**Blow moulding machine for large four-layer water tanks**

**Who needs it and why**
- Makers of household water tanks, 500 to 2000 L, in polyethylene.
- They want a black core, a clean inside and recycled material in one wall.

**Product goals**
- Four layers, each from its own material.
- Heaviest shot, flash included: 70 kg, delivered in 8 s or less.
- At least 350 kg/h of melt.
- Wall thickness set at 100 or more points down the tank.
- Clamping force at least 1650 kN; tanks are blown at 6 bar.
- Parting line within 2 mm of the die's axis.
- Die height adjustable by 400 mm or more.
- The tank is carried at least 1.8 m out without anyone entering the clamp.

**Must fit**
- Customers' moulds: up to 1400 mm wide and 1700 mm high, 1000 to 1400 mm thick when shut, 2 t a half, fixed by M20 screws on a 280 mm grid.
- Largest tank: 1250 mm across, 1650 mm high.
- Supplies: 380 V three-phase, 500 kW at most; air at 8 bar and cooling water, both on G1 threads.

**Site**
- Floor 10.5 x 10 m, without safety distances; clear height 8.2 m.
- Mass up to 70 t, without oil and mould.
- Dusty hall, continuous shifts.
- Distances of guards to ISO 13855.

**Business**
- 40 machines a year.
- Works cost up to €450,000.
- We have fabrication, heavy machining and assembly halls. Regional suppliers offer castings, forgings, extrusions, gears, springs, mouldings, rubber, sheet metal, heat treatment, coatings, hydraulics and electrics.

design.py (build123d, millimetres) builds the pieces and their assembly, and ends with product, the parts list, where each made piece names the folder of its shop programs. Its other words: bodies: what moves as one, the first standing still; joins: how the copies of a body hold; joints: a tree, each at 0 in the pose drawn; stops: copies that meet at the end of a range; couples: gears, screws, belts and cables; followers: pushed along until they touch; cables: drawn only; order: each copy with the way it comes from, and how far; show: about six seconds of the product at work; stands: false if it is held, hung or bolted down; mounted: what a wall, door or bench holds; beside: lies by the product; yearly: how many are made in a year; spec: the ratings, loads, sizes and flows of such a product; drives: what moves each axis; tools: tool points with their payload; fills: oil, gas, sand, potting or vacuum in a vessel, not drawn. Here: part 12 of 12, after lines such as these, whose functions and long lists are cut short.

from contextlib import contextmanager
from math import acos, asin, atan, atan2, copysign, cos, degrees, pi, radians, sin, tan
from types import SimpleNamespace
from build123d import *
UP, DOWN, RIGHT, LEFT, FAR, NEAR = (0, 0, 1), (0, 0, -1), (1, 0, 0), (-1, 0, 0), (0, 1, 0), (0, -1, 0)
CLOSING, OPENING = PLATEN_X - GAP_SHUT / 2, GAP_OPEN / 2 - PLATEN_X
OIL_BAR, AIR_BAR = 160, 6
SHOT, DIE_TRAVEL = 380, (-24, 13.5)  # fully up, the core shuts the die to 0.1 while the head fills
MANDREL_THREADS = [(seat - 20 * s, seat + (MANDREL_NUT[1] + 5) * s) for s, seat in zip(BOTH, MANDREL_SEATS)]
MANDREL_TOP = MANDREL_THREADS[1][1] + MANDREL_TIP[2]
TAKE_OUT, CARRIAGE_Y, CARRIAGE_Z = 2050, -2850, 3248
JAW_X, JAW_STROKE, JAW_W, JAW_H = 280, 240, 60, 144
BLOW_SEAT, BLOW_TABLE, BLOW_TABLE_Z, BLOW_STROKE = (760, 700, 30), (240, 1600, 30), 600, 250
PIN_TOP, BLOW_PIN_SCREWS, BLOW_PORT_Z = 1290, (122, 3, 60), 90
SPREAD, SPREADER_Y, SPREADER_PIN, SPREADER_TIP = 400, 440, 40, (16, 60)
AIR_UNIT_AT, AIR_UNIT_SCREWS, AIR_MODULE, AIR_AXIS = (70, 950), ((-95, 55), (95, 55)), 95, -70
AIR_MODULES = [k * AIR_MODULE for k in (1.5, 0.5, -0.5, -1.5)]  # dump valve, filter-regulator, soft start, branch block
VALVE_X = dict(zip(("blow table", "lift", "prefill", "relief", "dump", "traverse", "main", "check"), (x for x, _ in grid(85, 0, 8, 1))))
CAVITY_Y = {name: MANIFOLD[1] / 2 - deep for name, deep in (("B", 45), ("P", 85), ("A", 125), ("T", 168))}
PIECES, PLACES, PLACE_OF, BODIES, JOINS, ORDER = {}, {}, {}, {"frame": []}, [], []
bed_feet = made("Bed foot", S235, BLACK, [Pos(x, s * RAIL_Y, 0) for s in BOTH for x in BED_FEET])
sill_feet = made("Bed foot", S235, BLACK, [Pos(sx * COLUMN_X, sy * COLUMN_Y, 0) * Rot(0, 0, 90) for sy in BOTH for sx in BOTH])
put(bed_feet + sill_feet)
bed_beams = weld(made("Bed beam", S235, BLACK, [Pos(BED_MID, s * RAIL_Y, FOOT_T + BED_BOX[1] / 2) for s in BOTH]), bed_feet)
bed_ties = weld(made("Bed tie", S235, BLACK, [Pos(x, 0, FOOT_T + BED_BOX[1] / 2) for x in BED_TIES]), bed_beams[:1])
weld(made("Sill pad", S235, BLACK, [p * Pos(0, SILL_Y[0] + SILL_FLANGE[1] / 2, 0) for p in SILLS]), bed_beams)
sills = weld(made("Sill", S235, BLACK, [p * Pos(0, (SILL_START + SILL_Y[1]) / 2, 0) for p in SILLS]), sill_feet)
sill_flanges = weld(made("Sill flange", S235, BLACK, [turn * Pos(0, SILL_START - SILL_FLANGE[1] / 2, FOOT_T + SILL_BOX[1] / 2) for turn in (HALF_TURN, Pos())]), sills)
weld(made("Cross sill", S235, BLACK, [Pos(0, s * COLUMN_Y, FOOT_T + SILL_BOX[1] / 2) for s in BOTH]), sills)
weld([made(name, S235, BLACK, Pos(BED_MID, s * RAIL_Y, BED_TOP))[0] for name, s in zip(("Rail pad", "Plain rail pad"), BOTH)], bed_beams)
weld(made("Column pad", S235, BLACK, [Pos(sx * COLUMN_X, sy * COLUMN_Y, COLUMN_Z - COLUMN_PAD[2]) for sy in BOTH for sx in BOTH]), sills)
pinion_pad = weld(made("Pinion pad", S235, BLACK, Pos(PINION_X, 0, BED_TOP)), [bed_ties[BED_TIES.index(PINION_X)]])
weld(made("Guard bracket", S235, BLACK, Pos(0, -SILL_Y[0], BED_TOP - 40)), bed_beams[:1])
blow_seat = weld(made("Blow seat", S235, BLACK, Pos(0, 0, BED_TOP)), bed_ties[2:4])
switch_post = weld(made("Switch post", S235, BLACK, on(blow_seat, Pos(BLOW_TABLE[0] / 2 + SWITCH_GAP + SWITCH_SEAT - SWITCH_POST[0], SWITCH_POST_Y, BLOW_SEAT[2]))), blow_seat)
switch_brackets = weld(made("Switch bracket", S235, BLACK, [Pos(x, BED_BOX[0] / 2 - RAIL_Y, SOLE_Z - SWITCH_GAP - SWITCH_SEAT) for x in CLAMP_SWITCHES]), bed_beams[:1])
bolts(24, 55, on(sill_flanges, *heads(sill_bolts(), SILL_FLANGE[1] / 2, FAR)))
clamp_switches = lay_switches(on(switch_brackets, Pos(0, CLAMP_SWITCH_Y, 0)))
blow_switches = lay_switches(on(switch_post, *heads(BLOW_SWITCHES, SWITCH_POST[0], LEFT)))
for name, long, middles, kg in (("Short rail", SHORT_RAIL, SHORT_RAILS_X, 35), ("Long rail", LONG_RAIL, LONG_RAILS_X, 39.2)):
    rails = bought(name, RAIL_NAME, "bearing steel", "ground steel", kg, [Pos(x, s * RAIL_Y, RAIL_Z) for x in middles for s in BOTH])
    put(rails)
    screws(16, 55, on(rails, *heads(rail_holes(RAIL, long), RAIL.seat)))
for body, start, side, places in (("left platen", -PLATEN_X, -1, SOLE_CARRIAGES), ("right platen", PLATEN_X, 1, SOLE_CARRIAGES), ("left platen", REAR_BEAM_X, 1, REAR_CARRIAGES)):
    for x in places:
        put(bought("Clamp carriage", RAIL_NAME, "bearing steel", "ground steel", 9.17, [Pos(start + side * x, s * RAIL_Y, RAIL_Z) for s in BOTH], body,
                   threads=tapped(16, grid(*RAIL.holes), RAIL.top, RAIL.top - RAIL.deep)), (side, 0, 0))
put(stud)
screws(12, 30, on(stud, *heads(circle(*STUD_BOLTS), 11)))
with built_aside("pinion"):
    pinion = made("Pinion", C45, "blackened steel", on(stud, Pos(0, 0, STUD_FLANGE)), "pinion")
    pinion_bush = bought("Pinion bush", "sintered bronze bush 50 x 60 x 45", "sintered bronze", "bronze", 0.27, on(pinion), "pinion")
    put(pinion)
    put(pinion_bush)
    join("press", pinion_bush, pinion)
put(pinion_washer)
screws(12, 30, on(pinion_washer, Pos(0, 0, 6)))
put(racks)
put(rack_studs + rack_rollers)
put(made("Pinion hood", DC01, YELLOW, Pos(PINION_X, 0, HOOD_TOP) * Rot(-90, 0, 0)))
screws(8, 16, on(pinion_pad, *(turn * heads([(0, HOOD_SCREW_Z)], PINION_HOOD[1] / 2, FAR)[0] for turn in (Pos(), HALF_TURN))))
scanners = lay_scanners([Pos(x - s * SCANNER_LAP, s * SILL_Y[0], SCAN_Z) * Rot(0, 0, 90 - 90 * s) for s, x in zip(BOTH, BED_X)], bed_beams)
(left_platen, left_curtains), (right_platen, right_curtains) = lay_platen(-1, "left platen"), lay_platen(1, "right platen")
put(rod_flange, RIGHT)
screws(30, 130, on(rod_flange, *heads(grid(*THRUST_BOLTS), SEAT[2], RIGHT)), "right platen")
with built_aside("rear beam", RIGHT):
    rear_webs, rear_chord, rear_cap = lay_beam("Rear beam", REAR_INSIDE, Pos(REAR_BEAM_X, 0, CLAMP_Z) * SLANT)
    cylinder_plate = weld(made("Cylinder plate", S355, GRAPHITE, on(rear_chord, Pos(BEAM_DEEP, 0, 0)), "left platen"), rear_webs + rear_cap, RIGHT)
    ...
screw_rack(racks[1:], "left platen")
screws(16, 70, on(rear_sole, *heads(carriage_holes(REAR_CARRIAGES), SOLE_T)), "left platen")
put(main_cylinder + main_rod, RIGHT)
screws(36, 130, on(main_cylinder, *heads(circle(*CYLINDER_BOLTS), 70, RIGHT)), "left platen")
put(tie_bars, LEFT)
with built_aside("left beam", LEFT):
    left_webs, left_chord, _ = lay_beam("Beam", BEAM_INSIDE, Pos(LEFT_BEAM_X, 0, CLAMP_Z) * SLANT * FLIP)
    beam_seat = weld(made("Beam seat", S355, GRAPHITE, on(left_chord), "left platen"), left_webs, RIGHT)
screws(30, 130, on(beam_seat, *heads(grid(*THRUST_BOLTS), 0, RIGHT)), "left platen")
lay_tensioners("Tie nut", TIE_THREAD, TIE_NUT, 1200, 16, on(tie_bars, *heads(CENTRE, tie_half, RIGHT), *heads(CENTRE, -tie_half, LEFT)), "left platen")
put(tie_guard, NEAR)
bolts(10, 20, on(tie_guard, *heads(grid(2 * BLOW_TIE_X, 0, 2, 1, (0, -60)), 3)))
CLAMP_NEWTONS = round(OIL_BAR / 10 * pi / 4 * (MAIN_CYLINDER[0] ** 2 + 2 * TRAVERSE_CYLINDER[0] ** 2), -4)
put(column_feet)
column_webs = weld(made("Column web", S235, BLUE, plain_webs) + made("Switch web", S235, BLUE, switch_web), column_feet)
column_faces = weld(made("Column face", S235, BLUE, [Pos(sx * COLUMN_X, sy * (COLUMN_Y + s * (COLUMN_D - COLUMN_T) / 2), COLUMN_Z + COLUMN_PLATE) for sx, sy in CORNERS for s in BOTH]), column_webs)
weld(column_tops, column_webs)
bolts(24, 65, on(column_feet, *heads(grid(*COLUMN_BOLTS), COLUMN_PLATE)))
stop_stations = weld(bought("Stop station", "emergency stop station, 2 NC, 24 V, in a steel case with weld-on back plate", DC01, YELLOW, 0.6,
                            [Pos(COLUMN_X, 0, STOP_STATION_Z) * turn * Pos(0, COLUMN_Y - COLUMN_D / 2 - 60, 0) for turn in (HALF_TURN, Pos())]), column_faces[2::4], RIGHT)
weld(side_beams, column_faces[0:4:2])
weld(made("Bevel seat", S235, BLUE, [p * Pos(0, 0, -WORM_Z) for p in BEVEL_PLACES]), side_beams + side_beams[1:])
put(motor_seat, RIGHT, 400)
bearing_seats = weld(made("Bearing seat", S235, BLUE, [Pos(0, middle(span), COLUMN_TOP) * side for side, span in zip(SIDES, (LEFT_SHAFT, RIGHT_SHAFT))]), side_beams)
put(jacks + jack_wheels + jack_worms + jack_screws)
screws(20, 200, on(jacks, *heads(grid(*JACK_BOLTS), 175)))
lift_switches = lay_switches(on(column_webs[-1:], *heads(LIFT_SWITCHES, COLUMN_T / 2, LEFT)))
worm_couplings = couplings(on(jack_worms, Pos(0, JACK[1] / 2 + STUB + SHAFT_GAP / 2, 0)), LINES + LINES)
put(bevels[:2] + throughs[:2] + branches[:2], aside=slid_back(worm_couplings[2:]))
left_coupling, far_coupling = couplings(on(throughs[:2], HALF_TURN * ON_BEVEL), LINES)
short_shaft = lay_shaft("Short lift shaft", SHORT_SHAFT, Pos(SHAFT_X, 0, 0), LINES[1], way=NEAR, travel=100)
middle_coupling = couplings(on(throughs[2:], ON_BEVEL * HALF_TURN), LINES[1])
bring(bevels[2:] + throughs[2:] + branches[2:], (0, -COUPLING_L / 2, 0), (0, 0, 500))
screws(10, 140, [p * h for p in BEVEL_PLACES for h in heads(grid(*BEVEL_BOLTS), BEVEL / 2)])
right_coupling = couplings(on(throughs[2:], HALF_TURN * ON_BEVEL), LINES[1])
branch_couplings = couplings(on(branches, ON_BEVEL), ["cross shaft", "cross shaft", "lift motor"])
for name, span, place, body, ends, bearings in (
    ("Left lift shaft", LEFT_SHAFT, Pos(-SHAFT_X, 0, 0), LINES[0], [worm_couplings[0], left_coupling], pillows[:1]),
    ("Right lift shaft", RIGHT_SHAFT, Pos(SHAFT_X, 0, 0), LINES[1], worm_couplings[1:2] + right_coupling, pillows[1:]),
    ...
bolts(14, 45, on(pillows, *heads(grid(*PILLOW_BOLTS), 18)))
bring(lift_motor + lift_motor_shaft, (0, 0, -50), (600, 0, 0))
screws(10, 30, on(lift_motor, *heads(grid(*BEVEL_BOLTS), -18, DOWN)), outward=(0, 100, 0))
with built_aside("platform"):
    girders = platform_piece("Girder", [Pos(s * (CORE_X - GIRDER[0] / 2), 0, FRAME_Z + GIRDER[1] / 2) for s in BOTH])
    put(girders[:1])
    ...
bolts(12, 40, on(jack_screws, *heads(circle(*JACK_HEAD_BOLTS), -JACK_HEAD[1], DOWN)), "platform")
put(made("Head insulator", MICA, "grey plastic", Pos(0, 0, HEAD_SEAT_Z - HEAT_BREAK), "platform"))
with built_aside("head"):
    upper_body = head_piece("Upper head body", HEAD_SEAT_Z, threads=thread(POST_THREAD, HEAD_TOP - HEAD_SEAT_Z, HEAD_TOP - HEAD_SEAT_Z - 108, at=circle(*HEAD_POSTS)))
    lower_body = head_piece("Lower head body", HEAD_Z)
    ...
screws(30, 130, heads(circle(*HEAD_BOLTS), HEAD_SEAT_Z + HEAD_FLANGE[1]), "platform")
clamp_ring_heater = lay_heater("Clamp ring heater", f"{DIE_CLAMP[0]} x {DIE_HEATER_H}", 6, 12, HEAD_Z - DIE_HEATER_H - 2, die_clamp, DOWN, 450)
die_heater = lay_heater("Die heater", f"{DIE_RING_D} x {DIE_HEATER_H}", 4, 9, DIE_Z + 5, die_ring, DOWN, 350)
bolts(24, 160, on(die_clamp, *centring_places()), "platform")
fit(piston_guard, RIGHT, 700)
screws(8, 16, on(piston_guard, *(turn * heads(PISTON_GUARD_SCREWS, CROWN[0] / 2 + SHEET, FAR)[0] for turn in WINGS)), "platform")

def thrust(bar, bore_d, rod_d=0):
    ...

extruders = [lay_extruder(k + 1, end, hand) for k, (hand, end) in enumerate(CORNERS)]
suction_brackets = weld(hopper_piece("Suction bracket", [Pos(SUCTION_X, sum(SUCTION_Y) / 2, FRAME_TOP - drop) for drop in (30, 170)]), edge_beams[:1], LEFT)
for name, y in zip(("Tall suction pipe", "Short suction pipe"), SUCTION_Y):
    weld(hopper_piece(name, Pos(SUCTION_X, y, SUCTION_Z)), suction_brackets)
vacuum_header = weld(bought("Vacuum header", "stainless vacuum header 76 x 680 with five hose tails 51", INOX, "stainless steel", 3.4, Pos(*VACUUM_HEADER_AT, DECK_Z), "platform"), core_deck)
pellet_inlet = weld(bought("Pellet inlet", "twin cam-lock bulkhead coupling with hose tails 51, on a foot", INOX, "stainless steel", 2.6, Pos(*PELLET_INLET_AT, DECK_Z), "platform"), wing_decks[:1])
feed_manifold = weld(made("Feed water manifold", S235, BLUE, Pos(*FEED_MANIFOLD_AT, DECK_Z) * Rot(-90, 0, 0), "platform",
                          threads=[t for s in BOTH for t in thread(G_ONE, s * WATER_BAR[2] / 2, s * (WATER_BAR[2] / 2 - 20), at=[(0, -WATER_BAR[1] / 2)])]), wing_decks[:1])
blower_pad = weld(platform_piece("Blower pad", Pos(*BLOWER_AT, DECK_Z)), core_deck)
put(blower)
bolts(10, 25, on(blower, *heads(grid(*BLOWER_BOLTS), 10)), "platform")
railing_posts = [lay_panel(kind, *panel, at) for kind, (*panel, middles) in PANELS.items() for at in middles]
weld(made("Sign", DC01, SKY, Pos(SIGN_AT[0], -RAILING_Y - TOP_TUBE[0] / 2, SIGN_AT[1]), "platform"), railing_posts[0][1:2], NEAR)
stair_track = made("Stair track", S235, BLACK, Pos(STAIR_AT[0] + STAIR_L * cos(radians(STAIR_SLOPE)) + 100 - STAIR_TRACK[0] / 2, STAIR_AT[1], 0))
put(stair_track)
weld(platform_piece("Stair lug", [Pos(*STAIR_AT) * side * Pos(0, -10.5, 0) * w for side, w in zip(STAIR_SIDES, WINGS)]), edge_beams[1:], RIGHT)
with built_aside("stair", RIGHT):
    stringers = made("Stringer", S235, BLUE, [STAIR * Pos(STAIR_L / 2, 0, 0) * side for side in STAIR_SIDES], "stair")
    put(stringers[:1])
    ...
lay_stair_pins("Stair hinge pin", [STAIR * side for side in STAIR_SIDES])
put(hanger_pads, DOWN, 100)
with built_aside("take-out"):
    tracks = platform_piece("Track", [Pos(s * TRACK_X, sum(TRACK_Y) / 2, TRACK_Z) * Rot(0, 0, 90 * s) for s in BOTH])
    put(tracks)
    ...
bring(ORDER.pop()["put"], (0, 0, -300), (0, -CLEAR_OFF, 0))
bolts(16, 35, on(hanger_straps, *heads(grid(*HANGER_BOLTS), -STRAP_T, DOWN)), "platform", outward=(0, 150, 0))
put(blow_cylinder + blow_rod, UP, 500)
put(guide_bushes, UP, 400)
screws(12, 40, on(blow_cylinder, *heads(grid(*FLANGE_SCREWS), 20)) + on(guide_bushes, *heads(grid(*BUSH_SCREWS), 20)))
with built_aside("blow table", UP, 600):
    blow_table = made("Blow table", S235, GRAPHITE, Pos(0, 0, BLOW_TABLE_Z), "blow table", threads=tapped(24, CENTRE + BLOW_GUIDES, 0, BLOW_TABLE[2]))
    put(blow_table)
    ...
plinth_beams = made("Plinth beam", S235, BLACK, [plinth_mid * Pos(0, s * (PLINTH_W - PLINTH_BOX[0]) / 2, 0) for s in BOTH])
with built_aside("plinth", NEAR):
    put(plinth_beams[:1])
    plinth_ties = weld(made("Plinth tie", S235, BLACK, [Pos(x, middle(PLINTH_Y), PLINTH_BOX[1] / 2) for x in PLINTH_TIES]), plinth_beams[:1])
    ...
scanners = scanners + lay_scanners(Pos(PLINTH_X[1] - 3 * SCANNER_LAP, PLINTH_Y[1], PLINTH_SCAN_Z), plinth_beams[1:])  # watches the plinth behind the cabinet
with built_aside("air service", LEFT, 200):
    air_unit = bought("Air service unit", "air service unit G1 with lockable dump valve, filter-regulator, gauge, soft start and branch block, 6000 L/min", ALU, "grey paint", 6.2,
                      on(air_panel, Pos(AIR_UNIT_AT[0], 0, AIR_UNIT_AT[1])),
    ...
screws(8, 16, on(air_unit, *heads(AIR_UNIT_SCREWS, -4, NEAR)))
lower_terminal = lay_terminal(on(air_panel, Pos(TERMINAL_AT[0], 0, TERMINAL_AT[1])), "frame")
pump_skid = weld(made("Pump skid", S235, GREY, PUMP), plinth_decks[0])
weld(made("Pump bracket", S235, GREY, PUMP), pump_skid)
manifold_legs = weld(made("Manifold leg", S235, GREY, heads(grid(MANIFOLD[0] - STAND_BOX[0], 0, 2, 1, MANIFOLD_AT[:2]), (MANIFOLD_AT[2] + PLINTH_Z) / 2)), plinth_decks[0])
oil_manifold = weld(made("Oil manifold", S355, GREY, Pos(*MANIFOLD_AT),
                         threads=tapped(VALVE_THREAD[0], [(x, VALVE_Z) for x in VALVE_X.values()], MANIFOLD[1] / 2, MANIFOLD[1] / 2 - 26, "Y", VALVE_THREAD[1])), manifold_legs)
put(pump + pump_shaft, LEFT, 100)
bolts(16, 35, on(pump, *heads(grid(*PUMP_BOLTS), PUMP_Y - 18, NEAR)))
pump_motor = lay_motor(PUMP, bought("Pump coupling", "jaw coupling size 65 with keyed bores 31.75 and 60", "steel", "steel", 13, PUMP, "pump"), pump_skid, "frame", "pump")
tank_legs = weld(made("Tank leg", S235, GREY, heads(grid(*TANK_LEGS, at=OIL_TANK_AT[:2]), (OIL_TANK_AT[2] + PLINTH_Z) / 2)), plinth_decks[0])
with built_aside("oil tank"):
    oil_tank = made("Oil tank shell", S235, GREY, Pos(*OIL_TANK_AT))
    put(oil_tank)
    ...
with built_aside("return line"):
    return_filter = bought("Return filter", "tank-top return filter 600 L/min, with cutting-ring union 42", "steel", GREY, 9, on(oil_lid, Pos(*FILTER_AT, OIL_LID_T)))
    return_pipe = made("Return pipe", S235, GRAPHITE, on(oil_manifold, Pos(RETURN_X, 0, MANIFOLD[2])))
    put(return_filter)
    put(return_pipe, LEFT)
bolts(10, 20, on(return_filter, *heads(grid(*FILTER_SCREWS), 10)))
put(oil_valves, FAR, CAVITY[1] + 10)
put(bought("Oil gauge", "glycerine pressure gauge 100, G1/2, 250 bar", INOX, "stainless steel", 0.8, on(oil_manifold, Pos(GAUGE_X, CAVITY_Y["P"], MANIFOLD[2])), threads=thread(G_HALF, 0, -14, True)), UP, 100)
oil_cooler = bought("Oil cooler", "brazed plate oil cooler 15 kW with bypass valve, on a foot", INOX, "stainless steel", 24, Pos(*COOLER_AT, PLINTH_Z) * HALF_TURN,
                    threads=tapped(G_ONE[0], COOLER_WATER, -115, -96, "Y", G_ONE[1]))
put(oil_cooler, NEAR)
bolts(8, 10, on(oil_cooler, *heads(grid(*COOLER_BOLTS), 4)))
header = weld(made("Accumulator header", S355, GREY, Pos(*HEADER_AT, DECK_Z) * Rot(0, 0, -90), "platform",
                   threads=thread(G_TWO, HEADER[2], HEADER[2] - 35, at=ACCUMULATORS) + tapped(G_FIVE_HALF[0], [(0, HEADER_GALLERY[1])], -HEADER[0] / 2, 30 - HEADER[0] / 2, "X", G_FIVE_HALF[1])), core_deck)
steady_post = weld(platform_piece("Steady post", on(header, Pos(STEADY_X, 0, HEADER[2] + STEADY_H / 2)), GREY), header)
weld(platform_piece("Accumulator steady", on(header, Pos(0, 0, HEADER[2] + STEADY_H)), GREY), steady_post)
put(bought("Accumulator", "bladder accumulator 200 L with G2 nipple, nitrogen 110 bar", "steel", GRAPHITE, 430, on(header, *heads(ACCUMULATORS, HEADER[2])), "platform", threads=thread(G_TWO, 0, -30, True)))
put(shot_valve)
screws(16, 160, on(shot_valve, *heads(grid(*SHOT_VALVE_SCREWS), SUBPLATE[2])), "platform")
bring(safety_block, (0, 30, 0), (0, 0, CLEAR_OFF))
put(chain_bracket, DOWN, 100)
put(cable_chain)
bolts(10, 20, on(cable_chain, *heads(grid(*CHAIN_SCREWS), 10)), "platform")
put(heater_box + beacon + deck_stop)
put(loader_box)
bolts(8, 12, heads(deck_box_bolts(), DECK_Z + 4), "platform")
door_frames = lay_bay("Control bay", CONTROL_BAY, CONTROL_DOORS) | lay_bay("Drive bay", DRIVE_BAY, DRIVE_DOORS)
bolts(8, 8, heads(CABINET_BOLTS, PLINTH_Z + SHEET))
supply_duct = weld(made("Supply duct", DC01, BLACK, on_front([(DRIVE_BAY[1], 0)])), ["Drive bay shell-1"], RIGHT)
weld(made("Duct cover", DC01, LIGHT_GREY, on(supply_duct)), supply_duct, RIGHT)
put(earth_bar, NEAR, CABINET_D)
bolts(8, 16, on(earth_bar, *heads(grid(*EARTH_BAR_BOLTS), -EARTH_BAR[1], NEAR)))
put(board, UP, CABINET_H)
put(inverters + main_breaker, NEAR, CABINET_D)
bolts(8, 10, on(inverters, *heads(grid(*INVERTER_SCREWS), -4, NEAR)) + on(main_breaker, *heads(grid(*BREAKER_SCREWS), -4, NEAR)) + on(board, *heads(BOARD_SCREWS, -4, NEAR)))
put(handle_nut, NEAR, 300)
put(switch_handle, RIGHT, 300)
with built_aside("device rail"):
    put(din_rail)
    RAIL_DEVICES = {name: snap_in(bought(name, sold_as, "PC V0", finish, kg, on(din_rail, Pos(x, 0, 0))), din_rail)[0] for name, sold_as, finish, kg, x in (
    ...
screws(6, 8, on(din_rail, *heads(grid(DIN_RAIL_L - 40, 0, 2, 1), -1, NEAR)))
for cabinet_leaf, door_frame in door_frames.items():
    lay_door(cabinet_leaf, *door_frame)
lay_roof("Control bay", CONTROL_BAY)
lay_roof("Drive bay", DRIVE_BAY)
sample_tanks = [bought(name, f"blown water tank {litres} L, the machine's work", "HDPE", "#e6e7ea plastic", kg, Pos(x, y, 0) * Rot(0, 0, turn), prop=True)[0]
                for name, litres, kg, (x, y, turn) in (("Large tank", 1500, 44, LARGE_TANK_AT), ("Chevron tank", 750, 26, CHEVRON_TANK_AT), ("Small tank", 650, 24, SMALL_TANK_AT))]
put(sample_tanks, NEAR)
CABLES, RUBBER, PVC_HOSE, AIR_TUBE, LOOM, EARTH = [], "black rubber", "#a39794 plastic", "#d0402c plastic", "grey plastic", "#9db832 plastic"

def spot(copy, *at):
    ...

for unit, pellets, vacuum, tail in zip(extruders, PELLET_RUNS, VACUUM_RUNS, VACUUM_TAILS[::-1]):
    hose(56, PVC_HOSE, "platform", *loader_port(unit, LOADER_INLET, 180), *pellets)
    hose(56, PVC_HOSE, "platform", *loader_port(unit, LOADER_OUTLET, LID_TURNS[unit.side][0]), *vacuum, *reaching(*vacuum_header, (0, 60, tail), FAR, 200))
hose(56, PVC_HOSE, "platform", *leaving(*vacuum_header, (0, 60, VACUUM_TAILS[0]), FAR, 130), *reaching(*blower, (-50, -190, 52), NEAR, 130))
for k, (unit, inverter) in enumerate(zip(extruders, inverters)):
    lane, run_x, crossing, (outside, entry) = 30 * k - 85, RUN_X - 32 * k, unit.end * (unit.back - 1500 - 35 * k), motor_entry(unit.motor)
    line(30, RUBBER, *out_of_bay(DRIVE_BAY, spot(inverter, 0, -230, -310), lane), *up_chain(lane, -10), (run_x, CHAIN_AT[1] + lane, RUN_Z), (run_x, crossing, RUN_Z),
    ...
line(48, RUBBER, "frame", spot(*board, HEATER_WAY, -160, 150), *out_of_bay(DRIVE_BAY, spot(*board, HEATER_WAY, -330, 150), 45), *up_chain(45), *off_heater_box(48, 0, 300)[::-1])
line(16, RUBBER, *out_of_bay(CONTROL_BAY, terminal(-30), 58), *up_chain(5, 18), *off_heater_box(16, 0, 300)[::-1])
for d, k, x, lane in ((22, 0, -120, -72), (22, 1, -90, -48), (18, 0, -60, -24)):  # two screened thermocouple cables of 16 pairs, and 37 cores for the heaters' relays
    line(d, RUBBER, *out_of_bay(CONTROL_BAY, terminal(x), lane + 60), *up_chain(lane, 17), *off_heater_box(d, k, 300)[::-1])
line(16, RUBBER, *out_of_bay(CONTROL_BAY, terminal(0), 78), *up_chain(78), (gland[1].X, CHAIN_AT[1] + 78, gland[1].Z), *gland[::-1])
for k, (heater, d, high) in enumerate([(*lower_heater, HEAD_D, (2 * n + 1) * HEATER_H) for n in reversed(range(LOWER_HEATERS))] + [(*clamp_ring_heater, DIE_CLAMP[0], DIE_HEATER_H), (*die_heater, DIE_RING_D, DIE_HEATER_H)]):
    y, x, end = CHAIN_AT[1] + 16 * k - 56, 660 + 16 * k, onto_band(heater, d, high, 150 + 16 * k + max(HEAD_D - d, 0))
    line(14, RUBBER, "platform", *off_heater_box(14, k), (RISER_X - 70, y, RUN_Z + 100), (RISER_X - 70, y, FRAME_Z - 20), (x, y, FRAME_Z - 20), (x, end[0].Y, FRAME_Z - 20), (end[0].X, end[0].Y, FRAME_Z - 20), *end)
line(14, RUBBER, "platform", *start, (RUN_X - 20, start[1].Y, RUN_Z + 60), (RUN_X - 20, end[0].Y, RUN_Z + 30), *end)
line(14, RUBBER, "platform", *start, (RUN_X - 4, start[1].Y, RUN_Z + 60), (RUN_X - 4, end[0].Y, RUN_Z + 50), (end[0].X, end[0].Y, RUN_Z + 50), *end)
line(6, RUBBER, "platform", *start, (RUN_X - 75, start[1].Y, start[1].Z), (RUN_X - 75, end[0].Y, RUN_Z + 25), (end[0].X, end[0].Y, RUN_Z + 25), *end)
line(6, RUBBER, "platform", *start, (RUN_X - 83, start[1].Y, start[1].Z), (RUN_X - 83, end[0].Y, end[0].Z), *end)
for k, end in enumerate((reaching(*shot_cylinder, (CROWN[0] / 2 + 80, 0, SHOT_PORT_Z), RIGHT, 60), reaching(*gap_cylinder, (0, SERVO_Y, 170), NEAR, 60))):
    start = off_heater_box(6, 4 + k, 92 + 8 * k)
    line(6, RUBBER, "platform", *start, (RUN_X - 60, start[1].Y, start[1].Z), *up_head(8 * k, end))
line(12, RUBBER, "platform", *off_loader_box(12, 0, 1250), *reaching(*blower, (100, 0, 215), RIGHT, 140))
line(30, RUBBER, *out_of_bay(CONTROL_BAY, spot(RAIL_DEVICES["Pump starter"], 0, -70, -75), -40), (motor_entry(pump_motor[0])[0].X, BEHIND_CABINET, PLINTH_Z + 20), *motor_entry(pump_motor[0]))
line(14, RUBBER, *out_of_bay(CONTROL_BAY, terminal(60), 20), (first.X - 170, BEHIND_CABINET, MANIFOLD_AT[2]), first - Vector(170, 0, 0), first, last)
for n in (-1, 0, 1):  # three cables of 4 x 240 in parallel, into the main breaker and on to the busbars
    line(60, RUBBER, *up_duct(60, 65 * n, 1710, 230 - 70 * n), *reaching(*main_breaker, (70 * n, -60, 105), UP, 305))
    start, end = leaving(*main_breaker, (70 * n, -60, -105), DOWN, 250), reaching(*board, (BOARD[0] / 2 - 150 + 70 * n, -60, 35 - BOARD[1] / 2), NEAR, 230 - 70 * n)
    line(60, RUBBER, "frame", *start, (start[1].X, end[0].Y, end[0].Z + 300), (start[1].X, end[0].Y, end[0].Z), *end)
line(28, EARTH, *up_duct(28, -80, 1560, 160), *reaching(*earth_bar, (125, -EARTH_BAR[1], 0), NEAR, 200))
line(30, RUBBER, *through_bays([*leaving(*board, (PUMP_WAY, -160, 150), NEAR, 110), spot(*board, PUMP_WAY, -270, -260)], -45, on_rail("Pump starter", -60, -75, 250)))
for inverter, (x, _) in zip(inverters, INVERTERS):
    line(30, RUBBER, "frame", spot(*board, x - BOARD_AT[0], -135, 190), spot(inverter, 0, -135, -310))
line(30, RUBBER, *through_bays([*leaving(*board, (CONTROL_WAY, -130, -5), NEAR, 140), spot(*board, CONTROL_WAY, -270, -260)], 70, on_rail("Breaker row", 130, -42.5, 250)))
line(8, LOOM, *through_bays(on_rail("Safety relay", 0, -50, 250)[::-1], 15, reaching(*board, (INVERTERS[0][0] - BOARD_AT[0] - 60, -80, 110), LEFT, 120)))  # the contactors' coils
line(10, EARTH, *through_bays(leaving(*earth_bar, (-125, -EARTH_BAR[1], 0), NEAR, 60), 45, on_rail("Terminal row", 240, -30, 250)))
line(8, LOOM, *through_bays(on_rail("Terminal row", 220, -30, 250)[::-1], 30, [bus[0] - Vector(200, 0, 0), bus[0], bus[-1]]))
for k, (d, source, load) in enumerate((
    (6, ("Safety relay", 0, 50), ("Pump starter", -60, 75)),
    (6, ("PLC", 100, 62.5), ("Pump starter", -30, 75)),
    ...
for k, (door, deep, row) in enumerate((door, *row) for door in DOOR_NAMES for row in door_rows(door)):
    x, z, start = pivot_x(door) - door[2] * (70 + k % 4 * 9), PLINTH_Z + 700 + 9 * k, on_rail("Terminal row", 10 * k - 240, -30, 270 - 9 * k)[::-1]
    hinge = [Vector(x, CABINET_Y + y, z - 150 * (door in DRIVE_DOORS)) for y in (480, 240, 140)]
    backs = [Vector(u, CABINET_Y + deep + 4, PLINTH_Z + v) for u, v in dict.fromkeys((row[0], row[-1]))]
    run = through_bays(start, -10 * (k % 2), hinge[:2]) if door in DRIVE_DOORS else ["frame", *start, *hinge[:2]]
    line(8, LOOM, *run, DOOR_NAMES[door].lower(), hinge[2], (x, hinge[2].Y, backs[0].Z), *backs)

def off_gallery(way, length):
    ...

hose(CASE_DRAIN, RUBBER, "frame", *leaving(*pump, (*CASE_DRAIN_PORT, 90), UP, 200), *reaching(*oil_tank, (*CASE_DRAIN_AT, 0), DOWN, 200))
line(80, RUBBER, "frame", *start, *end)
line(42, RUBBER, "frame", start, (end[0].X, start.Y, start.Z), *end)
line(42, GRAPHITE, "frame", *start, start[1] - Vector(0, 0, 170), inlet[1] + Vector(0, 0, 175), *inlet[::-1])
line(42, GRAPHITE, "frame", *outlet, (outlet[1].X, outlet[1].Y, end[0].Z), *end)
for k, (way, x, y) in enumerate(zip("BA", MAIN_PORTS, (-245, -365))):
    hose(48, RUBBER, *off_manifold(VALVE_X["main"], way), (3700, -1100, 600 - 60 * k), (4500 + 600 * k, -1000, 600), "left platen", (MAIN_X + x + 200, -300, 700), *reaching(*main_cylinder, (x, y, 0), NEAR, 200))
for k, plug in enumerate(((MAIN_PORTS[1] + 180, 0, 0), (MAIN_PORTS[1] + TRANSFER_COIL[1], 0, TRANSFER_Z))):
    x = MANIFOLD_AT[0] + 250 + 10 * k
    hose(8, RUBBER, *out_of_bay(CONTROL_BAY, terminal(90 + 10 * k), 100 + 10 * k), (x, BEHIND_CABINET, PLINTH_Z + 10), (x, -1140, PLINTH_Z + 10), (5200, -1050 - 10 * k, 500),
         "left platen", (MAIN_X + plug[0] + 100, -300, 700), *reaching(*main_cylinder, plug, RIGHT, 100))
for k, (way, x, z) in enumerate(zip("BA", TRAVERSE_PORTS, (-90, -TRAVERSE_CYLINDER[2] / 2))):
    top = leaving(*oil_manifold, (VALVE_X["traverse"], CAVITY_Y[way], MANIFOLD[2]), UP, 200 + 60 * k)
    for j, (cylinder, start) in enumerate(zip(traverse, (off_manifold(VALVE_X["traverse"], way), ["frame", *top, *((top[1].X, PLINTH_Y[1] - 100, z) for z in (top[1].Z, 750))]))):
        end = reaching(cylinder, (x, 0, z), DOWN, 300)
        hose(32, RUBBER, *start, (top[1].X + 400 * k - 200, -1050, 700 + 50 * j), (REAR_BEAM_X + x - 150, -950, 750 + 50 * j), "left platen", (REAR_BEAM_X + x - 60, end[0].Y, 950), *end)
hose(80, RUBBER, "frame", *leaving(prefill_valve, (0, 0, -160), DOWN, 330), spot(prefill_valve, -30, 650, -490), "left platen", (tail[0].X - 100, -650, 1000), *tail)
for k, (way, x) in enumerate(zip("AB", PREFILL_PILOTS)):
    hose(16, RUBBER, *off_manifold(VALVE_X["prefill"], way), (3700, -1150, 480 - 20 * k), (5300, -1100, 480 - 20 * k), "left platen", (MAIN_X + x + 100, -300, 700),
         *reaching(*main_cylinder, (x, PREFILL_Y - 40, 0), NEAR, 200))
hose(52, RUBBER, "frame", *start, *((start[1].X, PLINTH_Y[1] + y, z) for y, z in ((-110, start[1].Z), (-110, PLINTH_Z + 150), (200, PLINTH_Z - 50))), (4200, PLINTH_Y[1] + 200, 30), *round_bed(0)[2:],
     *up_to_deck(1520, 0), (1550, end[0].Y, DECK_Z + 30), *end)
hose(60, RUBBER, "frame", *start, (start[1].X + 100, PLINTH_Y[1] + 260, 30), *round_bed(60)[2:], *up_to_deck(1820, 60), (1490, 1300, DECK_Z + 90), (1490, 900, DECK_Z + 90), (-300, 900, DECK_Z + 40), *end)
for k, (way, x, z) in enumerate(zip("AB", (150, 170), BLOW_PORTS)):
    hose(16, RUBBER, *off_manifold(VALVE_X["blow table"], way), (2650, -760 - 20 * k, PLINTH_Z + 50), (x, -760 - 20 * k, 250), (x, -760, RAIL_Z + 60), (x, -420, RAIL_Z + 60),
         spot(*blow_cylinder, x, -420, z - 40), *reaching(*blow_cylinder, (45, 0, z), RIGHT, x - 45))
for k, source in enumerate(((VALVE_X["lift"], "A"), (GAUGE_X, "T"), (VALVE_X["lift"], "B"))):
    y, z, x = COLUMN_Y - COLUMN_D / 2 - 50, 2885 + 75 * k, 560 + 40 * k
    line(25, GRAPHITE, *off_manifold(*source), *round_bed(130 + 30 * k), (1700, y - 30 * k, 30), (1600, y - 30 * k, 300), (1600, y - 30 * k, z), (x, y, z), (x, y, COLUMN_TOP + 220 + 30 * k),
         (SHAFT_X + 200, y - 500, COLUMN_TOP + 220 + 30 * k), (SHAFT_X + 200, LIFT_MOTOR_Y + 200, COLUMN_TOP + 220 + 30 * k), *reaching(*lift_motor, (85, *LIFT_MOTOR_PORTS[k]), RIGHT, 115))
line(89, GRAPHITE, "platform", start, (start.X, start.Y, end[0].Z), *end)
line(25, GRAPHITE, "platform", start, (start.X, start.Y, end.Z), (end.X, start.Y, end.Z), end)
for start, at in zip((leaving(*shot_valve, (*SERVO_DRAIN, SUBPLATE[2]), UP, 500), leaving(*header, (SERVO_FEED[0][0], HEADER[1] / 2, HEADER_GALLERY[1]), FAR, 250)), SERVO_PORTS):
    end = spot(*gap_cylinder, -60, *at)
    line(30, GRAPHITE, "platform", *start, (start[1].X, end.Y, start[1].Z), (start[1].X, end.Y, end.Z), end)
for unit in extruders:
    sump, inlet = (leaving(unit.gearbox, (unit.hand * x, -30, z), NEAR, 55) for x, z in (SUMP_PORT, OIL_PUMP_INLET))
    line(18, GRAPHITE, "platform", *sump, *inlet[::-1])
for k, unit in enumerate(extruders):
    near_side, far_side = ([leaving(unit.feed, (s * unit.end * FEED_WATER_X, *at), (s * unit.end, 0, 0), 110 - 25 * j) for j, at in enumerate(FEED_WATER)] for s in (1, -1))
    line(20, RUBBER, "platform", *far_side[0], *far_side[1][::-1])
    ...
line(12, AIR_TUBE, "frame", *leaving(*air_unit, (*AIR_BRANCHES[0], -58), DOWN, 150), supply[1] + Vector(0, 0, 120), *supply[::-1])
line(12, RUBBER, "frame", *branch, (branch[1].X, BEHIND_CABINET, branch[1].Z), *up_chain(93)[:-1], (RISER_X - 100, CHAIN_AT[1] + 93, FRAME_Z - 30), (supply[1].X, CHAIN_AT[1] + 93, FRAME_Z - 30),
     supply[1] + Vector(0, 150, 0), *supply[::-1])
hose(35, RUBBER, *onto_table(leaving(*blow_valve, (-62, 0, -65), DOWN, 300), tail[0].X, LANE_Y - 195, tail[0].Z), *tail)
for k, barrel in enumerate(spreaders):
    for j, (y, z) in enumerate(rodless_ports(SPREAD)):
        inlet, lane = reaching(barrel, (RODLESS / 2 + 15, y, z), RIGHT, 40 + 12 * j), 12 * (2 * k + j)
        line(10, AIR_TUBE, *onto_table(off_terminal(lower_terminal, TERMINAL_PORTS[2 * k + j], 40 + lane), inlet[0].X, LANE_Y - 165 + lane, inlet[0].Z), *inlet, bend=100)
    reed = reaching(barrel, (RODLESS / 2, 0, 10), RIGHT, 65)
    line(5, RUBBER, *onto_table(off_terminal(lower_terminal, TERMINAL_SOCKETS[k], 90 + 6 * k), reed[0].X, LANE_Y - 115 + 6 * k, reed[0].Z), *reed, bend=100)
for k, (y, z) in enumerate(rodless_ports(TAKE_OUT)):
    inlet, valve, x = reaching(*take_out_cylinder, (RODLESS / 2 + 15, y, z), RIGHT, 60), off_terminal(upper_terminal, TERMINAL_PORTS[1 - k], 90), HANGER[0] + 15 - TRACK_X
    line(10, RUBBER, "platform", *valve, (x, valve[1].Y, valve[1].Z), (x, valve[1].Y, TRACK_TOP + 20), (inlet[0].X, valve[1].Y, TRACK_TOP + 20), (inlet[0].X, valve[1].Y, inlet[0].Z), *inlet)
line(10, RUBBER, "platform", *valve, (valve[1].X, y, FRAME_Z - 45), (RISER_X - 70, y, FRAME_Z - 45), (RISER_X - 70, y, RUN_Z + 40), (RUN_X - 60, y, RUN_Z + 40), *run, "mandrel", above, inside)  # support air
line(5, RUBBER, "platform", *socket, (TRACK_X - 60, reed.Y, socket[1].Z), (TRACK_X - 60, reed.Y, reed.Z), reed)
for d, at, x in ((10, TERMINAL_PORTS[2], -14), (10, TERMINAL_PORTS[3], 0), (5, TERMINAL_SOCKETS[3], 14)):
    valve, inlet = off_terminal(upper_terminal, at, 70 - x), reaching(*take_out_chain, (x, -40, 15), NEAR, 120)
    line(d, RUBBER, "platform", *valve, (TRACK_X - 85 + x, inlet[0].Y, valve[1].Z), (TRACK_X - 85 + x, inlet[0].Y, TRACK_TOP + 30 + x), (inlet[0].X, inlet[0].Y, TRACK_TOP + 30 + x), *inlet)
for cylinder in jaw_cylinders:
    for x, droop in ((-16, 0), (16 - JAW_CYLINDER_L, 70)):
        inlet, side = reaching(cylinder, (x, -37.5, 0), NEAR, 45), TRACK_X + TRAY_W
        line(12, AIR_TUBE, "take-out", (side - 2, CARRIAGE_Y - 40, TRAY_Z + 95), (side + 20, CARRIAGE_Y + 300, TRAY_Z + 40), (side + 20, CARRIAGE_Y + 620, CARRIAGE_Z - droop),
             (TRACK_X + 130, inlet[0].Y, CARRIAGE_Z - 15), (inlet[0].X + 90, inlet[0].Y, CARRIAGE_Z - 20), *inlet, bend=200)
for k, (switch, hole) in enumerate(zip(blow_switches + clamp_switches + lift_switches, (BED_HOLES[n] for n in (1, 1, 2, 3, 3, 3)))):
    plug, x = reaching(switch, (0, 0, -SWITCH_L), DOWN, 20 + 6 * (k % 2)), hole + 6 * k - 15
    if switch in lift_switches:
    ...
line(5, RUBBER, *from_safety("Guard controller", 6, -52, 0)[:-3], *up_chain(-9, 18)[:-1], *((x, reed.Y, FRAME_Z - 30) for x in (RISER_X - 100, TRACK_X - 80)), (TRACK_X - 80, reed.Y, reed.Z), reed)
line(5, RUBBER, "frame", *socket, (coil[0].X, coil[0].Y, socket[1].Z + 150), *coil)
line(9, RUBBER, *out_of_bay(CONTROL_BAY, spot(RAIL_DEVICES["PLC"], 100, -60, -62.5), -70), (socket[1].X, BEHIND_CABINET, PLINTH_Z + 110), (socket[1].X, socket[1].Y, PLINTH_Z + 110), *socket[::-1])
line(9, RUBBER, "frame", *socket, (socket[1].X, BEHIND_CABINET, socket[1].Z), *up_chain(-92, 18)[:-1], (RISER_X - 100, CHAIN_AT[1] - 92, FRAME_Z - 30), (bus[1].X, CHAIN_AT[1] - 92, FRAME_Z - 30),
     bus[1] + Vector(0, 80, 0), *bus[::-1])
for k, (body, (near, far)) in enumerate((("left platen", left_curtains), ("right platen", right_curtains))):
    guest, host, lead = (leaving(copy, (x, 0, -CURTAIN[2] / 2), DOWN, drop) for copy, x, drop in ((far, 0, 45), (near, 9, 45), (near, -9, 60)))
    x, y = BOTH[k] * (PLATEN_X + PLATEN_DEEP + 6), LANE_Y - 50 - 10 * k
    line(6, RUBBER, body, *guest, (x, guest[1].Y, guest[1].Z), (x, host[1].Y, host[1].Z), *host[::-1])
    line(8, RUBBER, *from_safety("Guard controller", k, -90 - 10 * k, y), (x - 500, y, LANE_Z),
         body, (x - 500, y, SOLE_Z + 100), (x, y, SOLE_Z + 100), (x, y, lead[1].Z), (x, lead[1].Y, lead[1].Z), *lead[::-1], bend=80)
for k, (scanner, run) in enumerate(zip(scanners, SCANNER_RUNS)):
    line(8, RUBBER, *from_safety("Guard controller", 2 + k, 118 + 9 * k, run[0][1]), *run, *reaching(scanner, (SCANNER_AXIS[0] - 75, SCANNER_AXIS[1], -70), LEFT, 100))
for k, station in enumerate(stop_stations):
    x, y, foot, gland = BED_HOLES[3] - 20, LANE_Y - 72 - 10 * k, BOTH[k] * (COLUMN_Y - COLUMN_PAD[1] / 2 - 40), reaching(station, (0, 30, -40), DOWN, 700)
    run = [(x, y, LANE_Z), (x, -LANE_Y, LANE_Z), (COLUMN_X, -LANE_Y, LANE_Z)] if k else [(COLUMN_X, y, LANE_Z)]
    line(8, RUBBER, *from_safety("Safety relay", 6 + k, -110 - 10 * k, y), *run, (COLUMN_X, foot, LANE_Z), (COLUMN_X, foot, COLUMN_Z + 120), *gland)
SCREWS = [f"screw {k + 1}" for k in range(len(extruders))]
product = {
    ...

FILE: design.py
    # Supplies: 380 V three-phase, 710 A connected, by three XLPE cables of 4 x 240 in parallel (830 A in the duct) to the 800 A main breaker, and by three more to the distribution board;
    #   230 V, 10 A, from the breaker row (63 A way) for controllers and fans;
    #   24 V, 20 A, from the power supply for PLC, screens, valves, loaders and sensors.
    # Extruder motors, 4 x 45 kW: a 125 A breaker, a line contactor, an inverter and a 30 mm cable each, up the chain. Pump motor, 45 kW: a 125 A breaker, a line contactor, a star-delta starter and a 30 mm cable.
    # Heaters, 180 kW in 37 zones: fused relays in the heater box, fed through a 315 A breaker, a contactor and the 48 mm cable; 20, 14 and 10 mm leads with the thermocouples.
    #   The 29 zone controllers set barrels (20) and head (9) by two 22 mm thermocouple cables and an 18 mm relay cable; the PLC's eight-loop module in the heater box sets each pipe and elbow.
    # Melt sensors, shot transducer, shot valve, safety block and die-gap servo valve: 6 mm leads to the heater box's terminals, and its 16 mm control cable to PLC and wall controller. Clamp transducer and transfer valve: PLC, 8 mm leads.
    # Loaders and vacuum blower: loader box, fed by the 16 mm cable; 8 and 12 mm leads. Oil valves: PLC outputs, 14 mm loom.
    # Air, 8 bar at the service unit's G1 port, set to 6: blow valve and 25 mm hose to the blow pin; lower valve terminal for the spreaders, upper one for take-out, jaws and support air.
    #   Both terminals hang on a 9 mm bus and 24 V cable from the PLC, and take the blow valve's coil, the reed switches and the end switches of clamp, lift and blow table by 5 mm leads.
    # The four stop buttons (the deck's by the heater box's control cable): safety relay, which drops the six line contactors, the starter's coils and all valves. Filter fans: breaker row.
    # Light curtains and three scanners (8 mm leads): guard controller, which drops only the valves of clamp, lift, shot, blow unit and take-out, and opens the manifold's dump valve, until it is reset at the screen door.
    #   It mutes the near curtain for 6 s while the clamp stands at its open switch and the take-out leaves the mould; the scanners, 1035 under the largest tank, are never muted.
    #   Each door's devices and its earth bond come by 8 mm looms from the terminal row, which is bonded to the earth bar.
    # Oil, 160 bar: five 4/3 valves for blow table, lift, prefill pilot, traverse and main cylinder; a DN 32 hose to the shot station, which feeds the shot valve and the die gap's servo valve, and a DN 50 return.
    #   The pump gives 148 L/min and the accumulators 91 L of a shot's 107 L in 6.3 s, at 4.4 m/s in the DN 70 pipe, falling to 121 bar. Their safety block lets oil in only from 150 bar, so that the clamp is pressed first, and empties them when the power drops.
    #   A full clamp stroke takes 28 L for the traverse cylinders; the main cylinder follows through its transfer and prefill valves.
    "cables": CABLES,
    "order": ORDER,
    "show": [
        {"move": {**dict.fromkeys(SCREWS, 720), "shot": SHOT, "die gap": DIE_TRAVEL[1], "lift": 200}, "seconds": 1.2},
        {"move": {"shot": 0, "die gap": DIE_TRAVEL[0], "lift": 0, "blow table": BLOW_STROKE}, "seconds": 0.9},
        {"move": {"near spreader": SPREAD, "far spreader": SPREAD, "die gap": 0}, "seconds": 0.4},
        {"move": {"clamp": CLOSING}, "seconds": 0.9},
        {"move": {"take-out": TAKE_OUT}, "seconds": 0.9},
        {"move": {"left jaw": JAW_STROKE, "right jaw": JAW_STROKE, "near spreader": 0, "far spreader": 0}, "seconds": 0.4},
        {"move": {"clamp": -OPENING, "blow table": 0}, "seconds": 0.9},
        {"move": {"take-out": 0}, "seconds": 0.9},
        {"move": {"left jaw": 0, "right jaw": 0, "clamp": 0}, "seconds": 0.5},
    ],
    "fills": [{"in": oil_tank[0], "of": "mineral oil", "litres": 700}],
    "stands": False,
    "mounted": bed_feet + sill_feet + stair_track + plinth_beams,
    "beside": sample_tanks,
    "spec": {
        "grams": 55_000_000,
        "size": [8700, None, 6850],
        "volts": 380,
        "watts": 410_000,
        "mates": [["Water manifold-1", "G1 port"], ["Water manifold-2", "G1 port"], [air_unit[0], "G1 port", list(spot(*air_unit, AIR_MODULES[0], AIR_AXIS, -40)), DOWN],
                  [feed_manifold[0], "G1 port"], [oil_cooler[0], "G1 port"]],
        "flows": [
            {"of": "oil", "bar": OIL_BAR, "in": list(spot(*oil_manifold, VALVE_X["check"], CAVITY_Y["A"], 10)), "out": list(off_gallery("P", -10)[1]), "bore": 12},
            {"of": "air", "bar": AIR_BAR, "in": list(spot(*blow_elbow, 43, -60, 0)), "out": [0, 0, PIN_TOP - 10], "bore": 16},
            {"of": "air", "bar": 1, "in": list(spot(*mandrel, 0, 0, MANDREL_TOP - 10)), "out": list(spot(*mandrel, 0, 0, MANDREL_THREADS[0][1] + 10)), "bore": 8},
        ],
        "work": [
            {"drive": "clamp", "by": "fluid", "out": "left platen", "travel": OPENING + CLOSING, "newtons": 1_800_000, "rated": CLAMP_NEWTONS},
            {"drive": "take-out", "by": "fluid", "out": "take-out", "travel": TAKE_OUT, "newtons": 400, "rated": thrust(AIR_BAR, 50)},
        ],
        "loads": [{"in": "Barrel-1", "bar": 350}, {"in": lower_body[0], "bar": 162}, {"in": oil_manifold[0], "bar": OIL_BAR}],
    },
}
